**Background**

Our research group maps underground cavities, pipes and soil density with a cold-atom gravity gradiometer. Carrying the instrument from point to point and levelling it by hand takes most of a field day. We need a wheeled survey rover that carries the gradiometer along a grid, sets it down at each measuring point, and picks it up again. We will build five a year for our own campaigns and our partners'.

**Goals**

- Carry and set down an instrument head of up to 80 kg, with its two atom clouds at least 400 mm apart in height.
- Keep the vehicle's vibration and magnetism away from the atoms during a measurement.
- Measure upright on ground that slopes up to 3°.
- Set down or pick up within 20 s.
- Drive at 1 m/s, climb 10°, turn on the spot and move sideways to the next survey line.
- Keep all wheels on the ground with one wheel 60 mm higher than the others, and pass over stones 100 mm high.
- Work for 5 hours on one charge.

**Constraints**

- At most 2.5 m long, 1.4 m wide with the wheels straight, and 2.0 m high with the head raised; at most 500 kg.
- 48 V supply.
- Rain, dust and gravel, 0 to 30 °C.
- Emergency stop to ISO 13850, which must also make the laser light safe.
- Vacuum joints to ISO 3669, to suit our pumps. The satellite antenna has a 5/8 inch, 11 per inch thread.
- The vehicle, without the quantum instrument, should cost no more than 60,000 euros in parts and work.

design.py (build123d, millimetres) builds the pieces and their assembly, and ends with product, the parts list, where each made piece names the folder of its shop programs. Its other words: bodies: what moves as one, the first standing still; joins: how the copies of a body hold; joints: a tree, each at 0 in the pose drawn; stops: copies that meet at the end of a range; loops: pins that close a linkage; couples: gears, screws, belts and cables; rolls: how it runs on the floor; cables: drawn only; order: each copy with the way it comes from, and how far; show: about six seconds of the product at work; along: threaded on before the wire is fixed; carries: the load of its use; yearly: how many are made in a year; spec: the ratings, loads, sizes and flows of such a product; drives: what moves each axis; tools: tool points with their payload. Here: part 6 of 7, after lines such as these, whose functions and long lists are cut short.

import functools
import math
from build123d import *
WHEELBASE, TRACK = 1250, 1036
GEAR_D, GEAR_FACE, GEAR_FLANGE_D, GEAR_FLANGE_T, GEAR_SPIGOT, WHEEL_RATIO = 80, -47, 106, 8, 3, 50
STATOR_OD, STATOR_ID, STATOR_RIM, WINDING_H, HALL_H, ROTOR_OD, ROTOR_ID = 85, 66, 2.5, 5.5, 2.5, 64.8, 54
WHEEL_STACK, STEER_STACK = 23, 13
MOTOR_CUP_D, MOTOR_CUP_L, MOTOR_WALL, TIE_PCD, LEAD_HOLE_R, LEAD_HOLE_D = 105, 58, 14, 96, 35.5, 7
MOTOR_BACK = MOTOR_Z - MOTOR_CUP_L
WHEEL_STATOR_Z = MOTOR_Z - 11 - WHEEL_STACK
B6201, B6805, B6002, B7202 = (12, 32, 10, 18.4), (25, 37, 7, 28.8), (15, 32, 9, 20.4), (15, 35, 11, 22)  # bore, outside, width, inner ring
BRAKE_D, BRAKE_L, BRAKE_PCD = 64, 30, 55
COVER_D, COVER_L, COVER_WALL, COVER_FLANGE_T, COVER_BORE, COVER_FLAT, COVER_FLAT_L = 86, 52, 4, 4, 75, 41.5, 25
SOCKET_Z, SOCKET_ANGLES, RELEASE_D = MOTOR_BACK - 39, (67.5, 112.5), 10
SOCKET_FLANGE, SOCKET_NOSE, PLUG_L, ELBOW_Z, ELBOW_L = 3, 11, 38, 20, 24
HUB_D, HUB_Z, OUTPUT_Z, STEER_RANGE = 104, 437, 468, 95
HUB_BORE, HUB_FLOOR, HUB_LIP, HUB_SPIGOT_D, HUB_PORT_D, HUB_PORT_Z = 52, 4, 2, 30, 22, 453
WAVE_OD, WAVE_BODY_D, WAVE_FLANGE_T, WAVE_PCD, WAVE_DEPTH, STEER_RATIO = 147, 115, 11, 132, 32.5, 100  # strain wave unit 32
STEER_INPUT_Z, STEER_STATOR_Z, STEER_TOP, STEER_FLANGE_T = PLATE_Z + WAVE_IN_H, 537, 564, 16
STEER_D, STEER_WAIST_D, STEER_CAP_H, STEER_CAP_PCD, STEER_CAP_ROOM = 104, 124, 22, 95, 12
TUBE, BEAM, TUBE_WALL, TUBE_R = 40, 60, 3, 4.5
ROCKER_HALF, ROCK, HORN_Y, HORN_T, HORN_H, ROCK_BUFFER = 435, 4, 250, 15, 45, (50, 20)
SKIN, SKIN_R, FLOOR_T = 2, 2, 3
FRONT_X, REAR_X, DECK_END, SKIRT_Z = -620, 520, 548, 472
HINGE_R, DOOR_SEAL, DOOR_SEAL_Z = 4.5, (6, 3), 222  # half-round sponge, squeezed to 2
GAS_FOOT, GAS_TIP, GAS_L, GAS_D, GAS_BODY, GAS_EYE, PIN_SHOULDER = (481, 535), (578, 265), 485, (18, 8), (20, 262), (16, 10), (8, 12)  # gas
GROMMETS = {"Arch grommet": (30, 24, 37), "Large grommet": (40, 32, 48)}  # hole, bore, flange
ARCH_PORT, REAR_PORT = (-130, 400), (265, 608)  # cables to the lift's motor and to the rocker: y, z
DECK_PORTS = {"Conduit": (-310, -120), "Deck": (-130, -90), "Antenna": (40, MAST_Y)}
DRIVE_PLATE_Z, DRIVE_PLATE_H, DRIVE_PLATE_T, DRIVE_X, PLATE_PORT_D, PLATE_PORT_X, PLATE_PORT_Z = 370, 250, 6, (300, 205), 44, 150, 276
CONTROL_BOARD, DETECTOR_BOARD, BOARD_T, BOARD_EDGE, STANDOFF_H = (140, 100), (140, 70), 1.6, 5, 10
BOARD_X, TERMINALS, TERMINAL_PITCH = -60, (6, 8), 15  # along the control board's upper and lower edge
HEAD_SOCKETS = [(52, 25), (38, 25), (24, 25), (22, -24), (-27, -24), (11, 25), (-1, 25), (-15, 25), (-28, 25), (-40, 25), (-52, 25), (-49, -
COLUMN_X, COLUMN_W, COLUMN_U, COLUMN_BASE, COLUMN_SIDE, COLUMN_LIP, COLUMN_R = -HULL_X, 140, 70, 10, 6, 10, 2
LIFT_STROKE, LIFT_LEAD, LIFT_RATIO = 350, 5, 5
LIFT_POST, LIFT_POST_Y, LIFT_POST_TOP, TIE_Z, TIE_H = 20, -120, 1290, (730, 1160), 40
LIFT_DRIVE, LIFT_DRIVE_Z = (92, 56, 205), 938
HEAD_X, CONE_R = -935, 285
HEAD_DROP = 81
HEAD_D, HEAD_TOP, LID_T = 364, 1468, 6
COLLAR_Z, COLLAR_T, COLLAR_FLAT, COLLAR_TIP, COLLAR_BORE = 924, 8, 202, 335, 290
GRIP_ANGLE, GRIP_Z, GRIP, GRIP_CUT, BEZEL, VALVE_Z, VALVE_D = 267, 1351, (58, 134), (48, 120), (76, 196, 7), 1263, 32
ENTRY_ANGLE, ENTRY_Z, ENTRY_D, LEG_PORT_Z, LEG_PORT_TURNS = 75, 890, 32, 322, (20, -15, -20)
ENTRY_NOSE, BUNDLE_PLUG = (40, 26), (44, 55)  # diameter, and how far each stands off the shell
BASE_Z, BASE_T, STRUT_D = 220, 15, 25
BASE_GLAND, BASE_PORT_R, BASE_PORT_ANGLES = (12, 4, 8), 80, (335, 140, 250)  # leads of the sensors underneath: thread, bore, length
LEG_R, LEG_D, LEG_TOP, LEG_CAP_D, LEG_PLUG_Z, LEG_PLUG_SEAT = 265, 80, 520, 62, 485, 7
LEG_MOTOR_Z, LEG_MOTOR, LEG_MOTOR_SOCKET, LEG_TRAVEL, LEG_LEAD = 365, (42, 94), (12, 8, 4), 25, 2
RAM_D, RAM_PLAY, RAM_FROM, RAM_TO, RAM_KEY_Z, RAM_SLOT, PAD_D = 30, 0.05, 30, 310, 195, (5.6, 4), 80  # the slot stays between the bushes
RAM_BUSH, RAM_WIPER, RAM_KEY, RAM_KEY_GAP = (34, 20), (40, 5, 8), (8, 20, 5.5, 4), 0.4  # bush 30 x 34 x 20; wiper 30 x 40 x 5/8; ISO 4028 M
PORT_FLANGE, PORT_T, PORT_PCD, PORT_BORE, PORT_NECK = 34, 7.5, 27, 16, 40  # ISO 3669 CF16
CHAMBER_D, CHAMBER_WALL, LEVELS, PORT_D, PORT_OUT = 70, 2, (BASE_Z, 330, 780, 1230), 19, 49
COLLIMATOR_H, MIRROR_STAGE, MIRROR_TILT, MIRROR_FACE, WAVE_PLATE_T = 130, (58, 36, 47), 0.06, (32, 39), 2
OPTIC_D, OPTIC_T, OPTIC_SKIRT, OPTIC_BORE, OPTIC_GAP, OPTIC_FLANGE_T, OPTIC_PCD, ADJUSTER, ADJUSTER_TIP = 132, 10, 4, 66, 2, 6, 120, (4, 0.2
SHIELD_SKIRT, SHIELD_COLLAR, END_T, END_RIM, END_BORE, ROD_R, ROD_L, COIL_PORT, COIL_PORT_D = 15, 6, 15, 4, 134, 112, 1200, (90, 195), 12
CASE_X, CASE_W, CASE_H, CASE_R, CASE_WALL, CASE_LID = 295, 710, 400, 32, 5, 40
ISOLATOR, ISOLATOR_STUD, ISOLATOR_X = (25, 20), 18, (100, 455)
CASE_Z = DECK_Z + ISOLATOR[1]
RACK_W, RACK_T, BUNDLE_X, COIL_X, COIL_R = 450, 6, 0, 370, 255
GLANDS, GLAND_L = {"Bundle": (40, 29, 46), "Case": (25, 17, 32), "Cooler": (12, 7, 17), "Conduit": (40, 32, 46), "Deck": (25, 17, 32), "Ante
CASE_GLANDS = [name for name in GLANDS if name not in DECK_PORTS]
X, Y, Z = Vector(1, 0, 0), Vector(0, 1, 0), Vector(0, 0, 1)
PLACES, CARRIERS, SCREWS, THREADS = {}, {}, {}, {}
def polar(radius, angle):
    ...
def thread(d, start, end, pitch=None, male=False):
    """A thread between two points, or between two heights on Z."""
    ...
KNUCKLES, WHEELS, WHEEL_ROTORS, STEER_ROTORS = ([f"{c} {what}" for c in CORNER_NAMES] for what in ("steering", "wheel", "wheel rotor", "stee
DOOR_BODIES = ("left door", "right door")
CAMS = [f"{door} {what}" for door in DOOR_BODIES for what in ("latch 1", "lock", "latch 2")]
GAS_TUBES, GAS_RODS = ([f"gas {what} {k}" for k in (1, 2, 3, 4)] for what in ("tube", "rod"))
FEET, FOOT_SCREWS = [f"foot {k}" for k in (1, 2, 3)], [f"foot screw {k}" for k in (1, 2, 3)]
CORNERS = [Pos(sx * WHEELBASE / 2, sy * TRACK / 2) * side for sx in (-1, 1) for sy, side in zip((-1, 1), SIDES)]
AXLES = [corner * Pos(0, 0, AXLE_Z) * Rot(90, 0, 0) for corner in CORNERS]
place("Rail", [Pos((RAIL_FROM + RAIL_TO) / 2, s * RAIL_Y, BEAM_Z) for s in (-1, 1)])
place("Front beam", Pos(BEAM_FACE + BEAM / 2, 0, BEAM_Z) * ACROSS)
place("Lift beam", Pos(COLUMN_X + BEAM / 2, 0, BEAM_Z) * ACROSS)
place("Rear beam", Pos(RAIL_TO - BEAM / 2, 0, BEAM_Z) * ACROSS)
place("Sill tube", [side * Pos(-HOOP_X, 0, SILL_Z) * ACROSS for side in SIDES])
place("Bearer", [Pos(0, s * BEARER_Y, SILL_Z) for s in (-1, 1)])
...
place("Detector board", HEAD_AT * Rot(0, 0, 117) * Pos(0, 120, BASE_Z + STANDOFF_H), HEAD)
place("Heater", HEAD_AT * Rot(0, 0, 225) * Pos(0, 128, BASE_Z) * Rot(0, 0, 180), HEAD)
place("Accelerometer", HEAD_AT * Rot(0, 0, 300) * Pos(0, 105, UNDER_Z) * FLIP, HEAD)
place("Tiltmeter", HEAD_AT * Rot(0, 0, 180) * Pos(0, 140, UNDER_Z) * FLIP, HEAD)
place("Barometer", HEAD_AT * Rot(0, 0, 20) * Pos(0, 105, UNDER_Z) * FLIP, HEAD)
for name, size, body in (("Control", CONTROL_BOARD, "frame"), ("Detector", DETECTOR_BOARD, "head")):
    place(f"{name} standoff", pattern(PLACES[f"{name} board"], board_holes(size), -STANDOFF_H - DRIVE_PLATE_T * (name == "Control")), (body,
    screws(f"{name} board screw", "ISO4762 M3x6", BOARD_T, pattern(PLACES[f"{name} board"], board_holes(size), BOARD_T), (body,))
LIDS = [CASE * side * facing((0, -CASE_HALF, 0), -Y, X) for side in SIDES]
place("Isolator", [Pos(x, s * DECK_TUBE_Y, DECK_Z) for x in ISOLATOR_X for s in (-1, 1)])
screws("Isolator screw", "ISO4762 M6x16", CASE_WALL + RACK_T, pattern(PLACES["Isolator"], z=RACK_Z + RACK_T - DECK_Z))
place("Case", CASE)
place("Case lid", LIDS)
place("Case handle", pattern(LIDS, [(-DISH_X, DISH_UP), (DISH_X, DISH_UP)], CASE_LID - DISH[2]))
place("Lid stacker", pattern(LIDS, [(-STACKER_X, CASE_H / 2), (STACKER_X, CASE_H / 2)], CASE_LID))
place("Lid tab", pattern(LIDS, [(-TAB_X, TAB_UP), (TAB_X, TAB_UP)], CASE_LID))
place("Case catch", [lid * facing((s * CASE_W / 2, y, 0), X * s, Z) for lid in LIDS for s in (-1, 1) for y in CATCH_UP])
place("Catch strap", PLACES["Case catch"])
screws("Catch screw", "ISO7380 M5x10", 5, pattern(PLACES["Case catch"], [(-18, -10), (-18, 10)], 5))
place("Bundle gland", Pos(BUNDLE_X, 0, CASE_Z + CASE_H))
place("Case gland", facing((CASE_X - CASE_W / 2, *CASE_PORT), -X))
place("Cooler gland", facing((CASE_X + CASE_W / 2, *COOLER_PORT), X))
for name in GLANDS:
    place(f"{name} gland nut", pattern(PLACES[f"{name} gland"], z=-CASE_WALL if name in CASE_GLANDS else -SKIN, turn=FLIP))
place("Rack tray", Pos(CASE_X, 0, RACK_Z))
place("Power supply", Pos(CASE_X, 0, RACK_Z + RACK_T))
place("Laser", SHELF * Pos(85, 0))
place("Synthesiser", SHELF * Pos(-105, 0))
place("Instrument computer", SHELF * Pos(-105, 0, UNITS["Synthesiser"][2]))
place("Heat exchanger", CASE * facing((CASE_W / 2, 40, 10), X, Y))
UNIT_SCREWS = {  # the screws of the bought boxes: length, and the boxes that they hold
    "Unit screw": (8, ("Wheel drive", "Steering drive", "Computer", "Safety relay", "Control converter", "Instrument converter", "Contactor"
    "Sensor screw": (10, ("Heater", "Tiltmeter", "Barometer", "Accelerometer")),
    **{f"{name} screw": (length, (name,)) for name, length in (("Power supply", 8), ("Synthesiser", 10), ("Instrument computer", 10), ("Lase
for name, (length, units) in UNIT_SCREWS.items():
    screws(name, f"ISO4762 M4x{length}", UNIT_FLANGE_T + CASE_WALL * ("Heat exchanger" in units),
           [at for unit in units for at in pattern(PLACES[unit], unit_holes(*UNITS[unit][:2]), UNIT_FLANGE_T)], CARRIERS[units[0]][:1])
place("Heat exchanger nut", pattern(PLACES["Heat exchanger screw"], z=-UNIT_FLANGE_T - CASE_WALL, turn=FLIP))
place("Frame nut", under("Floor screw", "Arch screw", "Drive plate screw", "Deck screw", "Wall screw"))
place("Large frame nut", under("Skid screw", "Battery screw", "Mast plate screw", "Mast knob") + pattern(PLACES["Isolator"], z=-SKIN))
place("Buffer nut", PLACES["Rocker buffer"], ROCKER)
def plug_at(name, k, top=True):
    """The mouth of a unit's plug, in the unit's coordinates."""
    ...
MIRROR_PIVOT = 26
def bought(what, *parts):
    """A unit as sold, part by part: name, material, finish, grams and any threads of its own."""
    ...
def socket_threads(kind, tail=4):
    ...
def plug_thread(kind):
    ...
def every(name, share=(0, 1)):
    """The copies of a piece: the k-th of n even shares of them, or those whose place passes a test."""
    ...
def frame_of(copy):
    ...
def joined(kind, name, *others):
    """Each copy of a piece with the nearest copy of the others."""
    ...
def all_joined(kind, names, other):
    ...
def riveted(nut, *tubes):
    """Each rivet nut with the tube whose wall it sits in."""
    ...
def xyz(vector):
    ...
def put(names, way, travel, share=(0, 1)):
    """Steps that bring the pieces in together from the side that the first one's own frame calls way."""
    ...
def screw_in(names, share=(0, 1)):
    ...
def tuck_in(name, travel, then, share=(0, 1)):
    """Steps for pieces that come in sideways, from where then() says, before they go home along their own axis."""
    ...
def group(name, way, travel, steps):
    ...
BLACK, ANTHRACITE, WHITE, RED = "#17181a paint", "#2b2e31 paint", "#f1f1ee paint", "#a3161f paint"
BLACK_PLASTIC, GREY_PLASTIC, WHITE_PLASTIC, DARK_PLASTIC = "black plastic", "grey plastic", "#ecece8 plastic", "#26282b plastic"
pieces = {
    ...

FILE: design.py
    **bought("self-locking bearing nut M15 x 1", ("Screw lock nut", "steel", "steel", 17, thread(B7202[0], 0, 8, 1))),
    **bought("bellows clamp coupling 30 x 36, bores 12 and 14", ("Coupling", "aluminium", "aluminium", 50)),
    **bought("planetary gearbox 60, 5 to 1, 25 N m", ("Lift gearbox housing", "steel", BLACK, 520), ("Lift gearbox output", "steel", "steel", 270), ("Lift gearbox input", "steel", "steel", 80)),
    **bought("servo motor 60, 48 V 200 W, 0.64 N m, with brake and encoder", ("Lift motor", "aluminium", BLACK, 1000), ("Lift rotor", "steel", "steel", 400)),
    **bought("rubber buffer 15 x 30 with M4 stud", ("Lift buffer", "rubber on steel", "black rubber", 9, thread(4, 0, -10, male=True))),
    **bought("aluminium profile 20 x 20, slot 5, cut to length and cross-drilled", ("Lift post", "aluminium", "aluminium", 280)),
    **bought("quarter-turn cable cleat for slot 5", ("Cable cleat", "zinc", "chrome", 16)),
    **bought("miniature safety edge 8 x 14, 135 long, self-adhesive, ISO 13856-2, trips under 50 N, IP65", ("Safety edge", "rubber EPDM", "black rubber", 15)),
    **bought("inductive switch M8 x 1, 24 V", ("Lift switch", "brass", "nickel", 14, thread(8, 0, -COLUMN_SIDE, 1, True))),
    **bought("photoelectric proximity switch 24 V, IP67", ("Load switch", "plastic", BLACK_PLASTIC, 90), ("Load switch cap", "plastic", "red plastic", 15)),  # set to 25: it looks across at the seated socket, 18 away
    # Sensor head
    **bought("knurled knob screw M6 x 12", ("Shell knob", "plastic on steel", BLACK_PLASTIC, 16, thread(6, 0, -12, male=True))),
    **bought("knurled knob screw M6 x 30", ("Mast knob", "plastic on steel", BLACK_PLASTIC, 20, thread(6, 0, -30, male=True))),
    **bought("recessed grip with bezel, breather and brass inserts", ("Grip bezel", "plastic", WHITE_PLASTIC, 70), ("Head grip", "plastic", BLACK_PLASTIC, 55), ("Breather", "plastic", BLACK_PLASTIC, 7)),
    **bought("flanged hybrid socket M40, 16 contacts to 9 A, 24 for signals and one fibre, IP67, with brass inserts", ("Bundle entry", "plastic", BLACK_PLASTIC, 110, thread(ENTRY_NOSE[0], ENTRY_NOSE[1] - 14, ENTRY_NOSE[1], 1.5, True))),
    **bought("hybrid plug M40, 16 contacts to 9 A, 24 for signals and one fibre, IP67", ("Bundle plug", "plastic", BLACK_PLASTIC, 120, thread(ENTRY_NOSE[0], ENTRY_NOSE[1] - 12, ENTRY_NOSE[1], 1.5))),
    **bought("panel socket M12, 4 poles, IP67", ("Leg socket", "brass", "nickel", 12, *socket_threads("leg", 8))), **bought("straight plug M12, 4 poles, IP67", ("Leg lead plug", "plastic", BLACK_PLASTIC, 18, plug_thread("leg"))),
    **bought("lock nut M12 x 1", ("Leg socket nut", "brass", "nickel", 1.4, thread(12, 0, 3, 1))),
    **bought("stepper linear actuator with absolute multi-turn encoder and CAN driver, 24 V 1 A, 600 N, self-locking lead screw 8 x 2 and nut",
             ("Leg motor", "steel", BLACK, 750), ("Leg screw", "steel", "steel", 75), ("Leg nut", "bronze", "bronze", 28, thread(16, RAM_TO, RAM_TO - 16, 1.5, True))),
    **bought("M12 angle plug, 4 poles", ("Leg plug", "plastic", BLACK_PLASTIC, 22, thread(12, LEG_PLUG.position, LEG_PLUG.position - X * (LEG_PLUG_SEAT + 3.5), 1, True))),
    **bought("panel nut M12 x 1", ("Leg plug nut", "brass", "nickel", 2, thread(12, 0, 3, 1))),
    **bought("wrapped composite bush 30 x 34 x 20", ("Ram bush", "mild steel strip with sintered bronze and PTFE lining", "tin-plated steel", 30)),
    **bought("rod wiper 30 x 40 x 5/8, NBR in a steel case", ("Ram wiper", "rubber NBR", "black rubber", 9)),
    **bought("set screw with dog point M8 x 20, ISO 4028, stainless", ("Ram key screw", "stainless steel", "stainless steel", 6, thread(RAM_KEY[0], RAM_KEY[1] - RAM_KEY[3], 0, male=True))),
    **bought("low nylon cable gland M12 x 1.5 for leads of 4 mm, IP68", ("Base gland", "plastic", BLACK_PLASTIC, 4, thread(BASE_GLAND[0], 0, -BASE_GLAND[2], 1.5, True))),
    **bought("soft EPDM sponge strip 6 x 3, self-adhesive", ("Hatch gasket", "foam", "black rubber", 1.2)),
    **bought("swivel levelling foot 80, M12", ("Foot pad", "stainless steel", "stainless steel", 290, thread(12, RAM_FROM, RAM_FROM + 20, male=True))),
    **bought("copper gasket CF63, 82.4 x 63.6 x 2", ("Copper gasket", "copper", "copper", 38)),
    **bought("copper gasket CF16, 21.3 x 16.2 x 2", ("Port seal", "copper", "copper", 2.6)),
    **bought("hollow pyramid mirror, hole 12", ("Lower pyramid", "glass", "chrome", 110)), **bought("hollow pyramid mirror, hole 22", ("Upper pyramid", "glass", "chrome", 110)),
    **bought("viewport CF63, not magnetic, coated for 780 nm, four M4 in its back", ("Window flange", "titanium", "titanium", 500), ("Window", "glass", "clear", 60)),
    **bought("fibre collimator 780 nm, beam 50, with tilting flange", ("Collimator", "aluminium", BLACK, 520, *[thread(ADJUSTER[0], Vector(x, y, OPTIC_FLANGE_T), Vector(x, y, 0), ADJUSTER[1]) for x, y in ADJUSTERS])),
    **bought("fine adjusting screw M4 x 0.25, 14 long, bronze", ("Collimator adjuster", "bronze", "bronze", 1.3, thread(ADJUSTER[0], ADJUSTER[2] - ADJUSTER_TIP, 0, ADJUSTER[1], True))),
    **{f"{name} port": bought(f"half nipple CF16, tapped, for the {name.lower()}", (name, "titanium", "titanium", 24, *[thread(4, Vector(x, y, 0), Vector(x, y, -PORT_T)) for x, y in PORT_HOLES]))[name]
       for name in ("Detector", "Dispenser", "Pump", "Mirror", "Valve")},
    **bought("all-metal angle valve CF16, bakeable, worked with a torque wrench", ("Roughing valve", "stainless steel", "stainless steel", 400)),
    **bought("quarter-wave plate 32 x 2, 780 nm", ("Wave plate", "glass", "clear", 4)),
    **bought("mu-metal shielding cylinder 250 x 1, hydrogen annealed, cut to length", ("Outer shield", "nickel iron", "steel", 7240)),
    **bought("mu-metal shielding cylinder 200 x 1, hydrogen annealed, cut to length", ("Inner shield", "nickel iron", "steel", 5610)),
    **bought("mu-metal end cap for cylinder 250, pierced and then hydrogen annealed", ("Outer shield cap", "nickel iron", "steel", 410)),
    **bought("mu-metal end cap for cylinder 200, pierced and then hydrogen annealed", ("Inner shield cap", "nickel iron", "steel", 250)),
    **bought(f"threaded rod M6 x {ROD_L}, brass", ("Shield rod", "brass", "brass", 230, thread(6, 0, -ROD_L, male=True))), **bought("hexagon nut M6, brass", ("Shield nut", "brass", "brass", 2.7, thread(6, 0, 5.2))),
    **bought("vacuum feedthrough, four pins, CF16", ("Mirror feedthrough", "stainless steel", "stainless steel", 55)),
    **bought("photodiode pair with lens and window, CF16", ("Photodiode row", "titanium", BLACK, 35)),
    **bought("rubidium dispenser on a CF16 feedthrough of 316LN, not magnetic, 3 V 4 A", ("Rubidium dispenser", "stainless steel", "stainless steel", 55)),
    **bought("ion and getter pump 5 l/s with its supply, CF16, 24 V 5 W", ("Ion pump", "stainless steel", "stainless steel", 2100)),
    **bought("piezo tip-tilt actuator 2 mrad with mirror, 100 V", ("Mirror stage", "titanium", "titanium", 130), ("Mirror gimbal", "titanium", "titanium", 15), ("Mirror", "glass", "chrome", 25)),
    **bought("aluminium spacer 12 x 115", ("Shield spacer", "aluminium", "aluminium", 25)),
    **bought("air coil 152 x 20, 4 V 2 A", ("Trap coil", "copper", "copper", 650)), **bought("single-layer solenoid 150 x 514, 1028 turns, 43 ohm, 0.4 V 0.01 A", ("Bias coil", "copper", "copper", 850)),
    **bought("single-layer air coil 152 x 20, 40 turns, 0.1 V 0.05 A", ("Trim coil", "copper", "copper", 35)),
    **bought("hexagon standoff M3 x 10, male and female", ("Detector standoff", "brass", "nickel", 2, thread(3, 0, -5, male=True), thread(3, STANDOFF_H, STANDOFF_H - 6))),
    **bought("fan heater 24 V 60 W with thermostat and thermal fuse", ("Heater", "aluminium", "aluminium", 220)),
    **bought("force-balance accelerometer 12 V 1 W, IP67", ("Accelerometer", "aluminium", "aluminium", 650)),
    **bought("two-axis tiltmeter 12 V 0.5 W, IP67", ("Tiltmeter", "aluminium", "aluminium", 200)), **bought("barometer 12 V 0.2 W, IP67 with membrane vent", ("Barometer", "aluminium", "aluminium", 70)),
    # Instrument case
    **bought("rubber buffer mount 25 x 20 M6, stud 18 mm and tapped hole", ("Isolator", "rubber on steel", "black rubber", 29, thread(6, 0, -ISOLATOR_STUD, male=True), thread(6, ISOLATOR[1], ISOLATOR[1] - 6))),
    **bought("rack case 19 inch, 6 U, rotomoulded, with brass inserts", ("Case", "plastic", WHITE_PLASTIC, 6200)),
    **bought("rack case lid 6 U with its fittings", ("Case lid", "plastic", WHITE_PLASTIC, 2100), ("Case handle", "plastic", BLACK_PLASTIC, 90), ("Lid stacker", "plastic", BLACK_PLASTIC, 70), ("Lid tab", "plastic", BLACK_PLASTIC, 12)),
    **bought("butterfly catch", ("Case catch", "steel", BLACK, 55), ("Catch strap", "steel", WHITE, 35)),
    **{name: {**bought(f"rubber grommet for a {hole} mm hole, {hole} x {d}, 2 mm panel", (name, "rubber", "black rubber", round(hole ** 2 / 200)))[name], "flexible": True} for name, (hole, d, _) in GROMMETS.items()},
    **{piece: entry for name, (d, *_) in GLANDS.items() for piece, entry in (
        bought(f"cable gland M{d} x 1.5, long thread, nylon, IP68, its seal with one hole for each {name.lower()} cable", (f"{name} gland", "plastic", BLACK_PLASTIC, d, thread(d, 0, -GLAND_L, 1.5, True)))
        | bought(f"locknut M{d} x 1.5, nylon", (f"{name} gland nut", "plastic", BLACK_PLASTIC, d // 6, thread(d, 0, 6, 1.5)))).items()},
    **bought("instrument supply with triggered drivers for six coils, two dispensers and the piezos, fused outputs, interlock relay, 24 V 500 W, 2 U", ("Power supply", "aluminium", "aluminium", 7000)),
    **bought("frequency-doubled fibre laser 780 nm, class 3B, with triggered modulators, key switch, shutter and remote interlock, 24 V 120 W", ("Laser", "aluminium", "aluminium", 11000)),
    **bought("microwave synthesiser 6.8 GHz with triggered chirp and 10 MHz clock output, 24 V 30 W", ("Synthesiser", "aluminium", "aluminium", 2800)),
    **bought("instrument computer with sequencer and digitiser, 24 V 40 W", ("Instrument computer", "aluminium", BLACK, 1900)),
    **bought("air-to-air heat exchanger 15 W/K with fans, 24 V 30 W", ("Heat exchanger", "aluminium", "aluminium", 3200)),  # the 235 W in the case warm it by 16 K
}
pieces["Tripod plate"]["threads"] = [thread(6, Vector(x, y, BASE_T), Vector(x, y, 0)) for x, y in RODS]

joins = [
    # Frame and rocker
    *all_joined("weld", ["Front beam", "Lift beam", "Rear beam"], "Rail"), *all_joined("weld", ["Bearer"], "Sill tube"), *all_joined("weld", ["Front top tube", "Rear top tube"], "Deck tube"),

    *joined("weld", "Hull post", "Rail"), *joined("weld", "Hull post", "Sill tube"), *joined("weld", "Deck post", "Lift beam", "Rear beam"), *joined("weld", "Deck post", "Front top tube", "Rear top tube"),
    *[[f"Steering plate-{k + 1}", tube, "weld"] for k, tube in enumerate(("Rail-1", "Rail-2", "Rocker beam-1", "Rocker beam-1"))],
    *joined("weld", "Lashing eye", "Front beam", "Rocker beam"), *joined("weld", "Stop horn", "Rear beam"), *joined("weld", "Pivot pin", "Rear beam"), *joined("weld", "Pivot sleeve", "Rocker beam"), *joined("press", "Pivot bush", "Pivot sleeve"),
    ["Mast tube-1", "Rear top tube-1", "weld"], ["Mast tube-1", "Mast tie-1", "weld"], ["Mast tie-1", "Deck tube-1", "weld"], *joined("weld", "Spring lug", "Rail"),
    *riveted("Frame nut", "Sill tube", "Hull post", "Rail", "Front beam", "Rear beam", "Front top tube", "Rear top tube"), *riveted("Large frame nut", "Bearer", "Deck tube", "Mast tube"), *riveted("Buffer nut", "Rocker beam"),
    # Steering and wheel drives; the faces of their housings get a flange sealant, which no join lists
    *joined("glue", "Steering stator", "Steering housing"), *joined("glue", "Steering rotor", "Steering shaft"), *joined("glue", "Wheel stator", "Motor housing"), *joined("glue", "Wheel rotor", "Motor shaft"),
    *joined("glue", "Cable tube", "Steering hub"), *joined("glue", "Steering encoder ring", "Cable tube"), *joined("press", "Tube bearing inner ring", "Cable tube"), *joined("press", "Tube bearing outer ring", "Steering cap"),
    *[j for name in ("Hub seal", "Outer taper cup", "Inner taper cup") for j in joined("press", name, "Hub carrier")],
    *joined("press", "Outer taper cone", "Hub shaft"),  # the inner cone slides on, and the nut clamps it against the spacer
    *joined("press", "Motor bearing outer ring", "Motor housing"), *joined("press", "Motor bearing inner ring", "Motor shaft"), *joined("glue", "Wheel encoder ring", "Motor shaft"),
    *joined("glue", "Reducer input", "Motor shaft"),  # its flat carries the torque
    # Body
    *joined("weld", "Front wall", "Hood"), *joined("weld", "Rear wall", "Hood"), *joined("press", "Hood hinge nut", "Hood"), *joined("press", "Deck nut", "Hood"), *joined("press", "Door hinge nut", "Door"), *joined("press", "Door nut", "Door"),
    *joined("weld", "Gutter", "Hood"), *joined("glue", "Door rib", "Door"), *joined("glue", "Door seal", "Floor"), *joined("glue", "Side seal", "Hood"), *joined("glue", "Arch seal", "Door"), *joined("glue", "Door sill", "Door"),
    *joined("press", "Control standoff", "Right drive plate"), *joined("rests", "Radio stop", "Left end box"), *joined("rests", "Hand controller", "Hood"),  # the operator takes both along when it drives or lifts
    # Lift and cradle
    *joined("press", "Thrust bearing outer ring", "Bearing block"), *joined("press", "Thrust bearing inner ring", "Ball screw"),
    *joined("press", "Top bearing inner ring", "Ball screw"), *joined("press", "Screw seal", "Bearing retainer"), *joined("press", "Column dowel", "Column"),
    *joined("clamp", "Coupling", "Ball screw"), *joined("clamp", "Coupling", "Lift gearbox output"),
    *joined("weld", "Cradle spine", "Cradle face"), *joined("weld", "Cradle spine", "Cradle back"), *joined("weld", "Cradle arm", "Cradle back"), *joined("weld", "Cradle tip", "Cradle arm"), *joined("weld", "Cradle web", "Cradle arm"),
    *joined("weld", "Pad sleeve", "Cradle tip"), *joined("glue", "Safety edge", "Cradle spine", "Cradle face"), *joined("clamp", "Cable cleat", "Lift post"),
    # Sensor head and case
    ["Base flange-1", "Foot tube-1", "weld"], ["Seat flange-1", "Foot tube-1", "weld"], *joined("weld", "Pump port", "Foot tube"), *joined("weld", "Mirror port", "Foot tube"), *joined("weld", "Valve port", "Foot tube"),
    *[[f"{flange}-{k + step}", f"Stage tube-{k}", "weld"] for k in (1, 2) for flange, step in (("Bolt flange", 0), ("Seat flange", 1), ("Dispenser port", 0))],
    *joined("weld", "Detector port", "Stage tube"), *joined("glue", "Lower pyramid", "Seat flange"), *joined("glue", "Upper pyramid", "Seat flange"), *joined("glue", "Wave plate", "Mirror"),  # with vacuum epoxy
    *joined("glue", "Bias coil", "Coil former"), *[[coil, f"Bias coil-{k + 1}", "glue"] for name in ("Trap coil", "Trim coil") for k in (0, 1) for coil in every(name, (k, 2))],
    *joined("press", "Ram bush", "Leg guide"), *joined("press", "Ram wiper", "Leg guide"),
    *joined("glue", "Lower gasket", "Tripod plate", "Collar"), *joined("glue", "Hatch gasket", "Head hatch"), *joined("glue", "Seam cover", "Upper shell"),
    *joined("glue", "Shell gasket", "Collar", "Head lid"), *joined("snap", "Arch grommet", "Front arch"),
    *joined("snap", "Large grommet", "Rear wall"), *joined("press", "Hatch nut", "Lower shell"),
]

hinge = lambda name, on, at, way, **more: {"name": name, "type": "hinge", "on": on, "moves": name, "at": xyz(at.position), "axis": xyz(way), **more}
slide = lambda name, on, moves, at, limits, **more: {"name": name, "type": "slide", "on": on, "moves": moves, "at": xyz(at.position), "axis": [0, 0, 1], "range": limits, **more}

MIRROR_AT = PLACES["Mirror"][0] * Pos(0, 0, MIRROR_PIVOT)
DOOR_PINS = [frame * Pos(0, 0, HINGE_R) for frame in HINGES[::2]]
FOOT_ARM, TIP_ARM = (math.dist(eye, (DOOR_PINS[1].position.Y, DOOR_PINS[1].position.Z)) for eye in (GAS_FOOT, GAS_TIP))
spread = lambda length: math.degrees(math.acos((FOOT_ARM ** 2 + TIP_ARM ** 2 - length ** 2) / (2 * FOOT_ARM * TIP_ARM)))
DOOR_OPEN = round(spread(GAS_L) - spread(GAS_SHUT), 2)  # the gas springs are at the end of their stroke, and hold 23 N m against the door's 15; shut, they give 5 against its 6.5, so it rests
SPINDLES = [f"{piece}-{n}" for k in (0, 1) for piece, n in (("Latch wing", 2 * k + 1), ("Lock plug", k + 1), ("Latch wing", 2 * k + 2))]
joints = [
    hinge("rocker", "frame", PIVOT * Pos(0, 0, WHEELBASE / 2), X, range=[-ROCK, ROCK], holds_by="load"),  # the ground sets it
    *[j for k in range(4) for j in (
        hinge(KNUCKLES[k], ON_CORNER[k], PLACES["Wave output"][k], Z, range=[-STEER_RANGE, STEER_RANGE]), hinge(STEER_ROTORS[k], ON_CORNER[k], PLACES["Steering rotor"][k], Z),
        hinge(WHEELS[k], KNUCKLES[k], AXLES[k], -Y), hinge(WHEEL_ROTORS[k], KNUCKLES[k], PLACES["Wheel rotor"][k], -Y))],
    slide("lift", "frame", "cradle", PLACES["Ball nut"][0], [0, LIFT_STROKE]), hinge("lift screw", "frame", PLACES["Ball screw"][0], Z), hinge("lift rotor", "frame", PLACES["Lift rotor"][0], Z),
    slide("head", "cradle", "head", HEAD_AT * Pos(0, 0, COLLAR_Z), [-HEAD_DROP, 0], lifts_off=True, holds_by="load", after={"lift": HEAD_DROP}),  # no guide: it stands free until the cones pick it up
    # At the measuring points the controller stops the lift at 300, so that a pick-up on a slope stays within 20 s.
    # Before the head is picked up, its feet bring it back to the tilt at which it left the cones. The lift goes on only if the load switch sees
    # its socket and the tiltmeter agrees with the rover's inertial unit: a head that perches on one cone leans 5 degrees.
    *[j for k in range(3) for j in (slide(FEET[k], "head", FEET[k], LEGS[k] * Pos(0, 0, RAM_KEY_Z), [-LEG_TRAVEL, LEG_TRAVEL], after={"lift": 2 * HEAD_DROP, "head": -HEAD_DROP}),
                                    hinge(FOOT_SCREWS[k], "head", LEGS[k] * Pos(0, 0, LEG_MOTOR_Z), Z))],  # they level the head
    # Their stroke also makes up for uneven ground. The controller halts them when the tiltmeter and the rover's inertial unit differ by LEVEL_LIMIT, and the rover then moves on to a flatter place.
    *[hinge(door, "frame", DOOR_PINS[k], X * (2 * k - 1), range=[0, DOOR_OPEN], after={cam: 90 for cam in CAMS[3 * k:3 * k + 3]}, holds_by=[f"Gas spring {part}-{2 * k + 1}" for part in ("tube", "rod")])
      for k, door in enumerate(DOOR_BODIES)],  # the gas springs push the door to its stop, and don't brake it on the way
    *[hinge(cam, DOOR_BODIES[k // 3], BARRELS[k], Plane(BARRELS[k]).z_dir, range=[0, 90], holds_by=[spindle, spindle.replace("Latch wing", "Door latch").replace("Lock plug", "Door lock")])
      for k, (cam, spindle) in enumerate(zip(CAMS, SPINDLES))],  # their stops and detents are inside them
    *[j for k, at in enumerate(PLACES["Gas spring tube"]) for j in (hinge(GAS_TUBES[k], "frame", at, X), {**hinge(GAS_RODS[k], GAS_TUBES[k], at, Plane(at).z_dir), "type": "slide"})],
    hinge("mirror gimbal", "head", MIRROR_AT, X, range=[-MIRROR_TILT, MIRROR_TILT]), hinge("mirror", "mirror gimbal", MIRROR_AT, Y, range=[-MIRROR_TILT, MIRROR_TILT]),
]
unit = lambda follows, drive, ratio, a, b, k=0: {"follows": follows, "drive": drive, "ratio": ratio, "between": [f"{a}-{k + 1}", f"{b}-{k + 1}"], "unit": True}
couples = [
    *[unit(STEER_ROTORS[k], KNUCKLES[k], -STEER_RATIO, "Wave input", "Wave output", k) for k in range(4)],
    *[unit(WHEEL_ROTORS[k], WHEELS[k], WHEEL_RATIO, "Reducer input", "Reducer output", k) for k in range(4)],
    unit("lift screw", "lift", -360 / LIFT_LEAD, "Ball screw", "Ball nut"), unit("lift rotor", "lift screw", LIFT_RATIO, "Lift gearbox input", "Lift gearbox output"),
    *[unit(FOOT_SCREWS[k], FEET[k], -360 / LEG_LEAD, "Leg screw", "Leg nut", k) for k in range(3)],
]
motor = lambda joint, fixed, moving, k, rated, peak, speed, **more: {"joint": joint, "by": [f"{fixed}-{k + 1}", f"{moving}-{k + 1}"], "rated": rated, "peak": peak, "speed": speed, **more}
drives = [
    *[motor(KNUCKLES[k], "Steering stator", "Steering rotor", k, 80, 200, 45) for k in range(4)],
    *[motor(WHEELS[k], "Wheel stator", "Wheel rotor", k, 70, 140, 288, brake=True) for k in range(4)],
    motor("lift", "Lift motor", "Lift rotor", 0, 3000, 4000, 25, brake=True),  # motor, gearbox and screw give 3400 N; the drive limits the peak, and its downward push to 150 N
    *[motor(FEET[k], "Leg motor", "Leg screw", k, 600, 800, 2) for k in range(3)],
    motor("mirror gimbal", "Mirror stage", "Mirror gimbal", 0, 0.1, 0.2, 5), motor("mirror", "Mirror gimbal", "Mirror", 0, 0.1, 0.2, 5),
]


def wheel_steps(k):
    own, out = (k, 4), Plane(AXLES[k]).z_dir
    return [
        *group(f"drive {k + 1}", out, 140, [
            *put("Hub carrier", Z, 10, own), *put("Outer taper cup, Outer taper cone", Z, 32, own), *put("Hub seal", Z, 10, own), *put("Hub shaft", Z, 72, own),
            *put("Hub spacer", -Z, 92, own), *put("Inner taper cup, Inner taper cone", Z, 82, own), *put("Hub nut", -Z, 65, own), *put("Reducer housing, Reducer output, Reducer input", -Z, 85, own),
            *group(f"motor {k + 1}", -out, 30, [
                *put("Motor housing", Z, 10, own), *put("Motor bearing outer ring, Motor bearing inner ring", Z, 56, own), *put("Motor shaft", Z, 100, own),
                *put("Wheel stator, Wheel windings, Wheel rotor", -Z, 66, own), *put("Brake body, Brake disc", Z, 42, own), *screw_in("Brake screw", own),
                *put("Wheel encoder ring", -Z, 10, own), *put("Wheel encoder reader", Z, 12, own), *screw_in("Wheel reader screw", own)]),
            *group(f"cover {k + 1}", -out, 50, [*put("Motor cover", Z, 10, own), *put("Motor socket", Z, 6, (k, 8)), *put("Encoder socket", Z, 6, (k, 8)), *put("Release plug", Z, 10, own)]),
            *screw_in("Tie screw", own)]),
        *put("Carrier screw", Z, 140, own), *[step for kind in ("motor", "encoder") for step in tuck_in(f"Wheel {kind} plug", 10, lambda at: -out * 80, own)],
        *group(f"wheel {k + 1}", out, 135, [*put("Rim, Tyre", Z, 10, own), *put("Spider", Z, 45, own), *screw_in("Rim screw", own)]), *screw_in("Spider screw", own)]


def mounted(*names, way=Z):
    return [step for name in names for step in put(name, way, 12) + screw_in(f"{name} screw")]


def plate_steps(k, plate, *units):
    side = lambda at: (at.Y > 0) == k
    return group(plate, Plane(PLATES[k]).z_dir, 230, [
        *put(plate, Z, 10), *(put("Control standoff", -Z, 18) + put("Control board", Z, 10) + screw_in("Control board screw") if k else []),
        *[step for name in ("Wheel drive", "Steering drive", *units) for step in put(name, Z, 12, side)], *screw_in("Unit screw", side)])


def door_steps(k, panel):
    side = (k, 2)
    return group(f"door {k + 1}", Z, 540, [
        *put("Door", Z, 10, side), *put("Door hinge nut", Z, 3, side), *put("Door nut", Z, 3, side), *put("Door rib", X, 10, side), *put("Door sill", Z, 5, side),
        *put("Louvre", Z, 10, side), *screw_in("Louvre screw", side), *put("Fan", -Z, 10, side), *screw_in("Fan screw", side),
        *put("Door pull", Z, 25, side), *screw_in("Pull screw", side), *put(panel, -Z, 30), *put("Screen clip", Z, 5, side), *screw_in("Screen screw", side),
        *put("Door latch, Latch wing", Z, 12, side), *put("Door lock, Lock plug", Z, 12, side), *put("Latch nut", Z, 12, side), *put("Latch cam", -Z, 5, side), *screw_in("Cam screw", side)])


def port_seals(*numbers):
    return [step for n in numbers for step in put("Port seal", Z, 5, (n, len(PLACES["Port seal"])))]


def port_screws(*numbers):
    return [step for n in numbers for step in screw_in("Port screw", (n, len(PLACES["Port seal"])))]


def necked_port_screws(n):
    """Behind the pump and the valve the screws come in from the side, and take a short key."""
    middle = (PLACES["Port seal"][n] * Pos(0, 0, PORT_T)).position
    return tuck_in("Port screw", 15, lambda at: (at - middle) * 4, (n, len(PLACES["Port seal"])))


def chamber_steps(k):
    own = (k, 2)
    return [*put("Copper gasket", Z, 5, (k, 3)), *group(f"stage {k + 1}", Z, 10, [
        *put("Stage tube", Z, 10, own), *put("Bolt flange", -Z, 8, own), *put("Seat flange", Z, 8, (k + 1, 3)), *put("Detector port", Z, 20, own), *put("Dispenser port", Z, 20, own),
        *port_seals(*range(3 * k, 3 * k + 3)), *put("Photodiode row", Z, 10, own), *put("Rubidium dispenser", Z, 10, own), *port_screws(*range(3 * k, 3 * k + 3)),
        *put(("Lower pyramid", "Upper pyramid")[k], Z, 25)]), *tuck_in("Flange screw", 31, lambda at: 3 * Vector(at.X - HEAD_X, at.Y), own)]


SHIELD_ENDS = ("Outer shield cap", "Shield end", "Inner shield cap")
order = [
    *put("Sill tube", Z, 10, (0, 2)), *put("Bearer", Z, 45), *put("Sill tube", Z, 45, (1, 2)), *[{"put": every("Hull post"), "from": [0, 0, 1], "travel": 10}], *put("Rail", Z, 10),
    *put("Front beam", Z, 65), *put("Lift beam", Z, 65), *put("Rear beam", Z, 65), *put("Pivot pin", Z, 70), *put("Lashing eye", X, 10, (0, 2)), *put("Steering plate", -Z, 12, (0, 2)), *put("Stop horn", -Y, 12),
    *put("Deck post", X, 10), *put("Front top tube", Z, 10), *put("Rear top tube", Z, 10), *put("Deck tube", Z, 45), *put("Mast tie", Z, 45), *put("Mast tube", Z, 45), *put("Spring lug", -X, 10),
    *put("Frame nut", Z, 12), *put("Large frame nut", Z, 14),
    *put("Pivot ring", Z, 160),
    *group("rocker", X, 230, [*put("Rocker beam", Z, 10), *put("Pivot sleeve", Z, 130), *put("Lashing eye", X, 10, (1, 2)), *put("Steering plate", -Z, 12, (1, 2)), *put("Pivot bush", Z, 26), *put("Buffer nut", Z, 19), *put("Rocker buffer", Z, 30)]),
    *put("Pivot washer", Z, 10), *screw_in("Pivot screw"),
    # Steering drives
    *put("Wave housing, Wave output, Wave input", -Z, 45), *put("Steering housing", Z, 35), *screw_in("Wave screw"), *put("Steering shaft", Z, 40), *screw_in("Steering shaft screw"),
    *put("Steering stator, Steering windings, Steering rotor", Z, 36), *put("Cable tube", -Z, 120),  *put("Steering hub", -Z, 10), *put("Steering encoder ring", Z, 20),
    *[step for k in range(4) for step in group(f"cap {k + 1}", Z, 28, [
        *put("Steering cap", Z, 10, (k, 4)), *put("Tube bearing outer ring, Tube bearing inner ring", -Z, 24, (k, 4)), *put("Steering encoder reader", Z, 16, (k, 4)), *screw_in("Steering reader screw", (k, 4)),
        *put("Motor socket", Z, 6, (4 + k, 8)), *put("Encoder socket", Z, 6, (4 + k, 8))])],
    *screw_in("Steering cap screw"), *put("Steering motor plug", Z, 10), *put("Steering encoder plug", Z, 10),
    # Hull and electrics
    *put("Floor", -Z, 50), *screw_in("Floor screw"), *put("Door seal", Z, 5), *group("radar", -Z, 95, [*put("Radar skid", Z, 10), *put("Skid sleeve", Z, 10), *put("Radar", Z, 10), *screw_in("Radar screw")]), *screw_in("Skid screw"),
    *put("Battery tray", Z, 480), *put("Battery", Z, 480), *screw_in("Battery screw"), *put("Main fuse", Z, 12),
    *plate_steps(0, "Left drive plate", "Computer", "Control converter", "Navigation unit"), *plate_steps(1, "Right drive plate", "Safety relay", "Instrument converter", "Fuse block", "Contactor"),
    *screw_in("Drive plate screw"),
    # Lift
    *group("lift", Z, 440, [
        *put("Column", Z, 10), *put("Column dowel", -Z, 10, (0, 2)), *put("Column dowel", Z, 10, (1, 2)),
        *group("slide", Z, 830, [
            {"put": every("Guide rail", (0, 2)) + every("Carriage", (0, 2))}, {"put": every("Guide rail", (1, 2)) + every("Carriage", (1, 2)), "from": [-1, 0, 0], "travel": 10},
            *put("Saddle", Z, 10), *screw_in("Carriage screw"), *put("Nut plate", -Z, 10), *screw_in("Nut plate screw"), *put("Ball screw, Ball nut", -Z, 790), *screw_in("Ball nut screw")]),
        *screw_in("Guide screw"),
        *group("block", -Z, 60, [*put("Bearing block", Z, 10), *put("Thrust bearing outer ring, Thrust bearing inner ring", Z, 24), *put("Lift buffer", Z, 12, (0, 2)), *put("Bearing retainer", Z, 10), *put("Screw seal", Z, 7), *screw_in("Retainer screw")]),
        *screw_in("Block screw"), *put("Screw lock nut", -Z, 32),
        *group("top", Z, 35, [*put("Column top", Z, 10), *put("Lift buffer", Z, 12, (1, 2))]), *screw_in("Column top screw"),
        *put("Top bearing outer ring, Top bearing inner ring", Z, 14),  # pressed by its inner ring, while the screw's bare lower end stands on the anvil
        *group("lift gear", -Z, 30, [*put("Lift gearbox housing, Lift gearbox output, Lift gearbox input", Z, 10), *put("Coupling", Z, 20), *put("Gearbox mount", Z, 45), *screw_in("Gearbox screw"),
                                     *put("Lift motor, Lift rotor", -Z, 32), *screw_in("Lift motor screw")]), *screw_in("Mount screw"),
        *put("Cover strip", Z, 25), *screw_in("Strip screw"), *put("Lift switch", Z, 8, (0, 2))]),
    *put("Low column screw", Z, BEAM + 16), *put("High column screw", Z, TUBE + 16),
    # Body
    *put("Left end box", Z, 160), *put("Right end box", Z, 160), *screw_in("End box screw"),
    *group("hood", Z, 1050, [
        *put("Hood", Z, 10), *put("Front wall", -Y, 210), *put("Rear wall", -Y, 410), *put("Hood hinge nut", Z, 3), *put("Deck nut", Z, 3), *put("Side seal", -Z, 310), *put("Gutter", -Z, 10), *put("Large grommet", Z, 5),
        *[step for name in DECK_PORTS for step in put(f"{name} gland", Z, GLAND_L + 2) + put(f"{name} gland nut", Z, GLAND_L)],
        *put("Stop button, Stop collar", Z, 50), *put("Stop nut", Z, 45),
        *put("Scanner link box", Z, 10), *screw_in("Link box screw"), *put("Radio dome", Z, 14), *put("Dome nut", Z, 12)]),
    *screw_in("Deck screw"), *put("Wall shim", -X, 55), *screw_in("Wall screw"), *put("Lift switch", Z, 8, (1, 2)), *put("Column cap", Z, 10), *screw_in("Column cap screw"),
    *put("Post tie", Z, 5), *group("post", -Y, 10, [*put("Lift post", Z, 10), *put("Cable cleat", -Y, 215, (0, 2)), *put("Cable cleat", Y, 205, (1, 2)), *put("Lift drive", X, 10), *put("Lift receiver", X, 10), *screw_in("Lift drive screw")]), *screw_in("Post screw"),
    *[step for k, name in enumerate(("Left cheek", "Right cheek")) for step in group(name, -X, 90, [*put(name, Z, 10), *put("Marker lamp", Z, 10, (k, 2)), *screw_in("Lamp screw", (k, 2))])],
    *screw_in("Cheek screw"),
    *door_steps(0, "Screen"), *door_steps(1, "Service panel"), *put("Hinge hood leaf, Hinge door leaf", Z, 10), *screw_in("Hood hinge screw, Door hinge screw"),
    *[{"put": [tube, rod], "path": [[math.copysign(45, frame_of(tube).position.X), 0, 0], [0, 0, -360]]} for tube, rod in zip(every("Gas spring tube"), every("Gas spring rod"))],
    *tuck_in("Shoulder screw", 45, lambda at: -Z * 360),
    *[{"put": [seal], "from": [math.copysign(1, frame_of(seal).position.X), 0, 0], "travel": 10} for seal in every("Arch seal")],
    *put("Front arch", -Z, 320), *put("Rear arch", -Z, 320), *screw_in("Arch screw"), *put("Arch grommet", Z, 7),
    *put("Yoke", -Z, 10), *screw_in("Yoke screw"), *[step for k in range(4) for step in wheel_steps(k)],
    *put("Scanner bracket", Z, 10), *screw_in("Bracket screw"), *put("Scanner", -X, 110), *screw_in("Scanner screw"),
    # Cradle
    *group("cradle", -X, 60, [
        *put("Cradle back", Z, 10), *put("Cradle spine", -Y, 45), *put("Cradle face", -Z, 10), *[{"put": every("Cradle arm"), "from": [0, 0, 1], "travel": 45}, {"put": every("Cradle tip"), "from": [0, 0, 1], "travel": 45}],
        *put("Cradle web", -Y, 10), *put("Pad sleeve", Z, 45), *put("Cone block", Z, 10), *put("Cone pad", Z, 10), *screw_in("Pad screw"), *put("Pad nut", Z, 12), *put("Cone", Z, 10), *screw_in("Cone screw"), *put("Rear cone screw", Z, TUBE + 40),
        *put("Load switch, Load switch cap", Z, 10), *screw_in("Load switch screw"), *put("Safety edge", Z, 5)]),
    *screw_in("Cradle screw"),
    # Sensor head
    *group("head", -X, 520, [
        *put("Tripod plate", Z, 10),
        *group("chamber foot", Z, 10, [*put("Base flange", Z, 10), *put("Foot tube", Z, 8), *put("Seat flange", Z, 8, (0, 3)), *put("Pump port", Z, 20), *put("Mirror port", Z, 20), *put("Valve port", Z, 20),
                                       *port_seals(6, 7, 8), *put("Ion pump", Z, 10), *necked_port_screws(6), *put("Mirror feedthrough", Z, 10), *port_screws(7), *put("Roughing valve", Z, 10), *necked_port_screws(8),
                                       *put("Mirror stage, Mirror gimbal, Mirror", Z, 100), *screw_in("Mirror stage screw"), *put("Wave plate", Z, 60)]),
        *screw_in("Base flange screw"), *chamber_steps(0), *chamber_steps(1), *put("Copper gasket", Z, 5, (2, 3)), *put("Window flange, Window", Z, 10), *screw_in("Window screw"),  # it is now pumped down and baked
        *put("Base gland", Z, BASE_GLAND[2] + 2),
        *put("Detector standoff", Z, 7), *put("Detector board", Z, 10), *screw_in("Detector board screw"), *[step for name in UNIT_SCREWS["Sensor screw"][1] for step in put(name, Z, 12)], *screw_in("Sensor screw"),
        *put("Shield spacer", Z, 10), *[step for name in SHIELD_ENDS for step in put(name, Z, 930, (0, 2))],
        *put("Collimator mount", Z, 15), *screw_in("Collimator mount screw"), *put("Collimator", Z, 10), *put("Collimator adjuster", Z, 10), *screw_in("Collimator screw"),
        *group("coils", Z, 1050, [*put("Coil former", Z, 10), *put("Bias coil", -Z, 520, (0, 2)), *put("Bias coil", Z, 520, (1, 2)), *put("Trap coil", -Z, 480, (1, 4)), *put("Trap coil", -Z, 390, (0, 4)),
                                  *put("Trap coil", Z, 220, (2, 4)), *put("Trap coil", Z, 130, (3, 4)), *put("Trim coil", -Z, 25)]),
        *put("Inner shield", Z, 1050), *put("Outer shield", Z, 1060), *[step for name in SHIELD_ENDS[::-1] for step in put(name, -Z, 40, (1, 2))], *put("Shield rod", Z, ROD_L), *put("Shield nut", Z, 10),
        *put("Lower gasket", Z, 1200, (0, 2)), *put("Lower strut", Z, 10), *screw_in("Strut foot screw"),
        *group("lower shell", Z, 1200, [*put("Lower shell", Z, 10), *put("Hatch nut", Z, 3), *put("Bundle entry", Z, 10), *tuck_in("Entry screw", 14, lambda at: Z * 100), *put("Leg socket", Z, 10), *put("Leg socket nut", Z, 8)]),
        *group("collar", Z, 520, [*put("Collar", Z, 10), *put("Collar block", Z, 10), *screw_in("Collar block screw"), *put("Socket", -Z, 10), *screw_in("Socket screw"), *put("Shell gasket", Z, 10, (0, 2)),
                                  *put("Lower gasket", Z, 35, (1, 2)), *put("Upper strut", Z, 10), *screw_in("Upper strut screw")]),
        *screw_in("Collar screw, Shell screw"),  # the collar draws the shell down on its gaskets; its leads are then plugged into the board through the hatch
        *group("hatch", Plane(PLACES["Head hatch"][0]).z_dir, 20, [*put("Head hatch", Z, 10), *put("Hatch gasket", -Z, 20)]), *screw_in("Hatch screw"), *put("Leg lead plug", Z, 10),
        *group("upper shell", Z, 540, [*put("Upper shell", Z, 10), *put("Seam bar", Y, 520), *screw_in("Seam screw"), *put("Seam cover", Z, 5), *put("Grip bezel, Head grip, Breather", Z, 18), *tuck_in("Grip screw", 7, lambda at: Z * math.copysign(400, at.Z - GRIP_Z))]), *screw_in("Shell knob"),
        *group("lid", Z, 10, [*put("Head lid", Z, 10), *put("Shell gasket", Z, 10, (1, 2))]), *screw_in("Lid screw"),
        *[step for k in range(3) for step in group(f"guide {k + 1}", Z, 120, [*put("Leg guide", Z, 10, (k, 3)), *put("Ram bush", Z, 30, (k, 6)), *put("Ram bush", Z, 22, (3 + k, 6)), *put("Ram wiper", -Z, 8, (k, 3))])],
        *put("Leg tube", Z, 85), *screw_in("Leg foot screw"),
        *[step for k in range(3) for step in group(f"ram {k + 1}", Z, 340, [*put("Ram", Z, 10, (k, 3)), *put("Leg motor, Leg screw, Leg nut", Z, 60, (k, 3))])],  # the nut is tightened, with threadlocker, on the bench
        *put("Ram key screw", Z, 16), *put("Ram key nut", Z, 8),
        *[step for k in range(3) for step in group(f"leg cap {k + 1}", Z, 100, [*put("Leg cap", Z, 10, (k, 3)), *put("Leg plug", X, 12, (k, 3)), *tuck_in("Leg plug nut", 5, lambda at: -Z * 130, (k, 3))])],
        *screw_in("Leg cap screw"), *put("Foot pad", -Z, 22)]),
    # Instrument case
    *put("Isolator", Z, 20),
    *group("case", Z, 10, [*put("Case", Z, 10), *mounted("Heat exchanger"), *tuck_in("Heat exchanger nut", 8, lambda at: -Y * 500),
                           *[step for name in CASE_GLANDS for step in put(f"{name} gland", Z, GLAND_L + 2) + tuck_in(f"{name} gland nut", GLAND_L, lambda at: -Y * 500)]]),
    *group("rack", -Y, 560, [*put("Rack tray", Z, 10), *mounted("Power supply", "Laser", "Synthesiser", "Instrument computer")]), *tuck_in("Isolator screw", 17, lambda at: Y * at.Y / 2),
    *[{"put": [c for name in ("Case lid", "Case handle", "Lid stacker", "Lid tab") for c in every(name, (k, 2))], "path": [xyz(Plane(LIDS[k]).z_dir * 9), [0, 0, CASE_H + 20]]} for k in range(2)],
    *put("Case catch, Catch strap", Z, 50), *screw_in("Catch screw"),
    *put("Mast plate", Z, 10), *screw_in("Mast plate screw, Mast knob"), *put("Mast", Z, 17), *put("Antenna", Z, 17), *put("Bundle plug", Z, 14), *put("Radio stop, Radio stop top", Z, 10), *put("Hand controller, Hand controller top", Z, 10),
]


def cable(d, *way, bend=3.5, finish="black rubber"):
    """A cable along straight runs whose corners are bent round; a body's name says what carries the points after it."""
    points, body = [], "frame"
    for p in way:
        body = p if isinstance(p, str) else body
        points += [] if isinstance(p, str) else [(body, Vector(p))]
    runs = [b - a for (_, a), (_, b) in zip(points, points[1:])]
    halves = [0, *[math.tan(math.radians(a.get_angle(b)) / 2) for a, b in zip(runs, runs[1:])], 0]
    through = [[points[0][0], points[0][1], runs[0]]]
    for k in range(1, len(runs)):
        (body, p), a, b = points[k], runs[k - 1].normalized(), runs[k].normalized()
        radius = min(bend * d, *[0.97 * runs[j].length / (halves[j] + halves[j + 1] + 1e-9) for j in (k - 1, k)])
        middle = [[body, p + (b - a).normalized() * radius * (math.hypot(1, halves[k]) - 1), a + b]] if halves[k] > 0.4 else []
        through += [[body, p - a * radius * halves[k], a], *middle, [body, p + b * radius * halves[k], b]] if halves[k] > 0.01 else [[body, p, a]]
    through.append([points[-1][0], points[-1][1], runs[-1]])
    return {"d": d, "finish": finish, "through": [[body, [round(v, 1) for v in p], xyz(w.normalized())] for body, p, w in through]}


def on(frame, *points):
    return [(frame * Pos(p)).position for p in points]


def leaving(unit_, k, top, reach, copy=0):
    """From the mouth of a unit's plug straight out."""
    x, y, z = plug_at(unit_, k, top)
    return on(PLACES[unit_][copy], (x, y, z), (x, y + math.copysign(reach, y), z))


def entering(*plug):
    return leaving(*plug)[::-1]


def terminal(k, top, reach):
    """From a terminal of the control board straight out."""
    s = 1 if top else -1
    x = (k - (TERMINALS[not top] - 1) / 2) * TERMINAL_PITCH
    return on(PLACES["Control board"][0], *[(x, s * (CONTROL_BOARD[1] / 2 - 2 + r), BOARD_T + 5) for r in (0, reach)])


def around(radius, angle, z):
    return on(HEAD_AT, (*polar(radius, angle), z))[0]


def head_socket(k, z):
    """From a socket of the detector board straight up."""
    x, y = HEAD_SOCKETS[k]
    return on(PLACES["Detector board"][0], (x, y, BOARD_T + 6), (x, y, z - BASE_Z - STANDOFF_H))


def beside(points, offset):
    """A way that keeps its place in a bundle whose middle runs through the points."""
    points, offset, result = [Vector(p) for p in points], Vector(offset), []
    ways = [(b - a).normalized() for a, b in zip(points, points[1:])]
    for p, a, b in zip(points, [ways[0], *ways], [*ways, ways[-1]]):
        result.append(p + offset - a * (offset.dot(a + b) / a.dot(a + b)))
        offset -= (a + b) * (2 * offset.dot(a + b) / (a + b).dot(a + b))
    return result


CABLE_Z, PLUGS_Z, DRIVE_OF = 615, 455, (0, 3, 1, 2)


def corner_cables(k):
    """Motor and encoder cables of one corner, each with a plug at both ends. The wheel's two are loose fine-stranded cores in a braid,
    free from the hub's port to the top of the cable tube, where a full lock lays them at 3 degrees."""
    rear, s, result = k // 2, (-1, 1)[k % 2], []
    for n, (d, name) in enumerate(((8, "Wheel"), (6, "Wheel"), (7, "Steering"), (5, "Steering"))):
        plug = PLACES[f"{name} {('motor', 'encoder')[n % 2]} plug"][k]
        if n < 2:
            side, low = 1 - 2 * n, (3.2, -4.4)[n]
            top = on(CORNERS[k], (4 * side, 0, CABLE_Z) if rear else (2.5 * side, 3 * side, CABLE_Z))[0]
            start = [KNUCKLES[k], *on(plug, (0, 0, PLUG_L), (0, 0, PLUG_L + 35)), *on(CORNERS[k], (38 * side, 190, HUB_PORT_Z), (low, 80, HUB_PORT_Z), (low, -2, HUB_PORT_Z)), ON_CORNER[k], top]
        else:
            start = [ON_CORNER[k], *on(plug, (ELBOW_L, 0, ELBOW_Z), (ELBOW_L + 20, 0, ELBOW_Z))]
            top = start[-1]
        down = entering(f"{name} drive", n % 2, True, CABLE_Z - PLUGS_Z - 10 * n, DRIVE_OF[k])
        lane, z = s * (REAR_PORT[0] + math.copysign(7, WHEELBASE / 2 - top.X)), REAR_PORT[1] + (7, -7)[n // 2]
        run = [(top.X, s * 350, top.Z), (top.X, lane, z), "frame", (REAR_X - 60, lane, z), (down[0].X, lane, down[0].Z)] if rear else [(-450, top.Y, top.Z), down[0] - X * 70]
        result.append(cable(d, *start, *run, *down))
    motor_pins, encoder_pins = ((*polar(COVER_BORE / 2, a), SOCKET_Z) for a in SOCKET_ANGLES)
    return result + [cable(4, KNUCKLES[k], *on(AXLES[k], motor_pins, (*polar(35, 78), SOCKET_Z + 10), (0, 35, MOTOR_BACK - 10), (0, 35, WHEEL_STATOR_Z - WINDING_H - HALL_H))),
                     cable(2, KNUCKLES[k], *on(AXLES[k], motor_pins, (*polar(29, 48), MOTOR_BACK - BRAKE_L))),
                     cable(3, KNUCKLES[k], *on(AXLES[k], encoder_pins, (*polar(27, SOCKET_ANGLES[1]), SOCKET_Z + 2))),
                     cable(3, KNUCKLES[k], *on(AXLES[k], encoder_pins, *[(*polar(LEAD_HOLE_R - 1, SOCKET_ANGLES[1]), z) for z in (SOCKET_Z + 10, WHEEL_STATOR_Z - WINDING_H - HALL_H)])),
                     *[cable(d, ON_CORNER[k], *on(CORNERS[k], (*spot, CAP_TOP - 4), (*spot, z)))
                       for d, spot, z in zip((5, 3), CAP_SPOTS, (STEER_STATOR_Z + STEER_STACK + WINDING_H + HALL_H, STEER_TOP + STEER_CAP_ROOM))]]


def inward(k, dx, dz):
    """From a lower terminal of the control board in through the port under it."""
    x, z = PLACES["Control board"][0].position.X + dx, PLATE_PORT_Z + dz
    return [*terminal(k, False, 24), (x, 458, z), (x, 330, z)]


def across(x, z):
    """The lane from right to left between radar and battery."""
    return [(x, 230, z), (x, -230, z)]


def drive_feeds(k):
    """48 V from the fuse block, and the bus from the control board, to both drives of a corner."""
    rear, right = k // 2, k % 2
    port = lambda dz, y: ((-1, 1)[rear] * PLATE_PORT_X, (-1, 1)[right] * y, PLATE_PORT_Z + dz)
    outer, inner = (2, 0) if DRIVE_OF[k] % 2 else (0, 2)
    wheel, steer = (lambda plug, reach, name=name: entering(name, plug, False, reach, DRIVE_OF[k]) for name in ("Wheel drive", "Steering drive"))
    fuse = leaving("Fuse block", (1, 0, 2, 5)[k], False, 60 if right else 109)
    supply = [*fuse, (fuse[1].X, 330, fuse[1].Z), port(-10, 320)] if right else [*fuse, (fuse[1].X, 300, fuse[1].Z), *across(-62 + 10 * rear, 292), port(-10, 320)]
    bus = [*terminal((6, 0)[rear], False, 90), *steer(inner, 53)] if right else [*inward(5 - rear, -12 + 8 * rear, 8), *across(-62 + 10 * rear, 304), port(8, 320), port(8, 458), *steer(inner, 21)]
    return [cable(8, *supply, port(-10, 480), ((-1, 1)[rear] * 235, wheel(outer, 90)[0].Y, 215), *wheel(outer, 90)),
            cable(6, *wheel(1, 50)[::-1], *steer(1, 50)), cable(5, *bus), cable(5, *wheel(inner, 25)[::-1], *steer(outer, 25))]


def off_door(k, x, to_x, y=495, z=635):
    """Up the inside of a door, and in a hanging loop along its hinge to the frame."""
    s = 2 * k - 1
    return [(x, s * (y + 40), z - 45), (x, s * y, z), ((x + to_x) / 2, s * y, z - 75), "frame", (to_x, s * (y - 10), z)]


def head_way(offset):
    """From the case's gland in an arch over the lift, down its far side and round to the plug on the head."""
    way = beside([(BUNDLE_X, 0, CASE_Z + CASE_H - 45), (BUNDLE_X, 0, 1330), (-150, 50, 1500), (-345, 100, 1525), (-428, 135, 1380), (-425, 150, 1180), (-372, 150, 860), (-540, 215, 765),
                  (-640, 420, 800), *[around(r, ENTRY_ANGLE, ENTRY_Z) for r in (440, HEAD_D / 2 + BUNDLE_PLUG[1])]], offset)
    return [*way[1:6], "head", *way[6:]]


def from_entry(x, y, radius):
    """From the back of the bundle's socket straight in."""
    return ["head", *on(PLACES["Bundle entry"][0], (x, y, -SKIN - 2), (x, y, radius - HEAD_D / 2))]


def down_the_head(radius, *angles_z):
    return [around(radius, a, z) for a, z in angles_z]


def leg_cables(k, *inside):
    """From the board to the socket in the shell, from there to the leg, and under its cap to the motor, with a turn of slack to lift the cap off."""
    socket, plug, (aside, reach) = PLACES["Leg socket"][k], LEG_CAPS[k] * LEG_PLUG, ((0, 50), (-44, 127), (0, 50))[k]
    slack = [(*polar(19, 120 + 60 * n), LEG_PLUG_Z - 1.5 * n) for n in range(7)]
    return [cable(5, "head", *head_socket(k, LEG_PORT_Z - 14 * (k == 0)), *inside, *on(socket, (0, 0, -36), (0, 0, -8))),
            cable(5, "head", *on(socket, (0, 0, PLUG_L), (0, 0, 80)), *on(plug, (aside, -45, reach), (0, 0, reach), (0, 0, 20)), bend=(4, 7, 4)[k]),
            cable(3, "head", *on(plug, (0, 0, -LEG_PLUG_SEAT - 3.5), (0, 0, -22)), *on(LEG_CAPS[k], *slack, (0, 0, slack[-1][2]), (0, 0, LEG_MOTOR_Z + LEG_MOTOR[1] + LEG_MOTOR_SOCKET[2])))]


def under_base(name, socket, port, *over):
    x, y = BASE_PORTS[port]
    return cable(4, "head", *head_socket(socket, 256), *over, *on(HEAD_AT, (x, y, 256), (x, y, UNDER_Z - 70)), leaving(name, 0, True, 16)[1] - Z * 45, *entering(name, 0, True, 16))


def up_the_chamber(socket, lane, angle, z, *over):
    return cable(3, "head", *head_socket(socket, 290), *over, around(62, lane, 300), around(62, lane, z - 60), around(62, angle, z - 30), around(62, angle, z - PORT_D / 2))


def coil_lead(d, socket, out, angle, coil, z):
    """From the board up through the port in the shields' caps to a coil."""
    r, a = COIL_PORT[0] + out, COIL_PORT[1] + angle
    return cable(d, "head", *head_socket(socket, 305), around(r, a, 320), around(r, a, z - 4), around(coil[0] / 2, a, z))


def lift_loop(offset):
    """From the cradle in an arch over the column to the lift's drive."""
    way = beside([(-480, 235, 800), (-445, 200, 1050), (-462, 150, 1290), (-415, 60, 1490), (-316, -40, 1490), (-320, -110, 1320), (-300, LIFT_POST_Y, 1220), (-300, LIFT_POST_Y, LIFT_DRIVE_Z + LIFT_DRIVE[2])], offset)
    return [way[0], "frame", *way[1:]]


CONDUIT_X, CONDUIT_Y = DECK_PORTS["Conduit"]
DECK_X, DECK_Y = DECK_PORTS["Deck"]
conduit = lambda dx, dy, low: [(CONDUIT_X + dx, CONDUIT_Y + dy, z) for z in (low, LIFT_DRIVE_Z)]
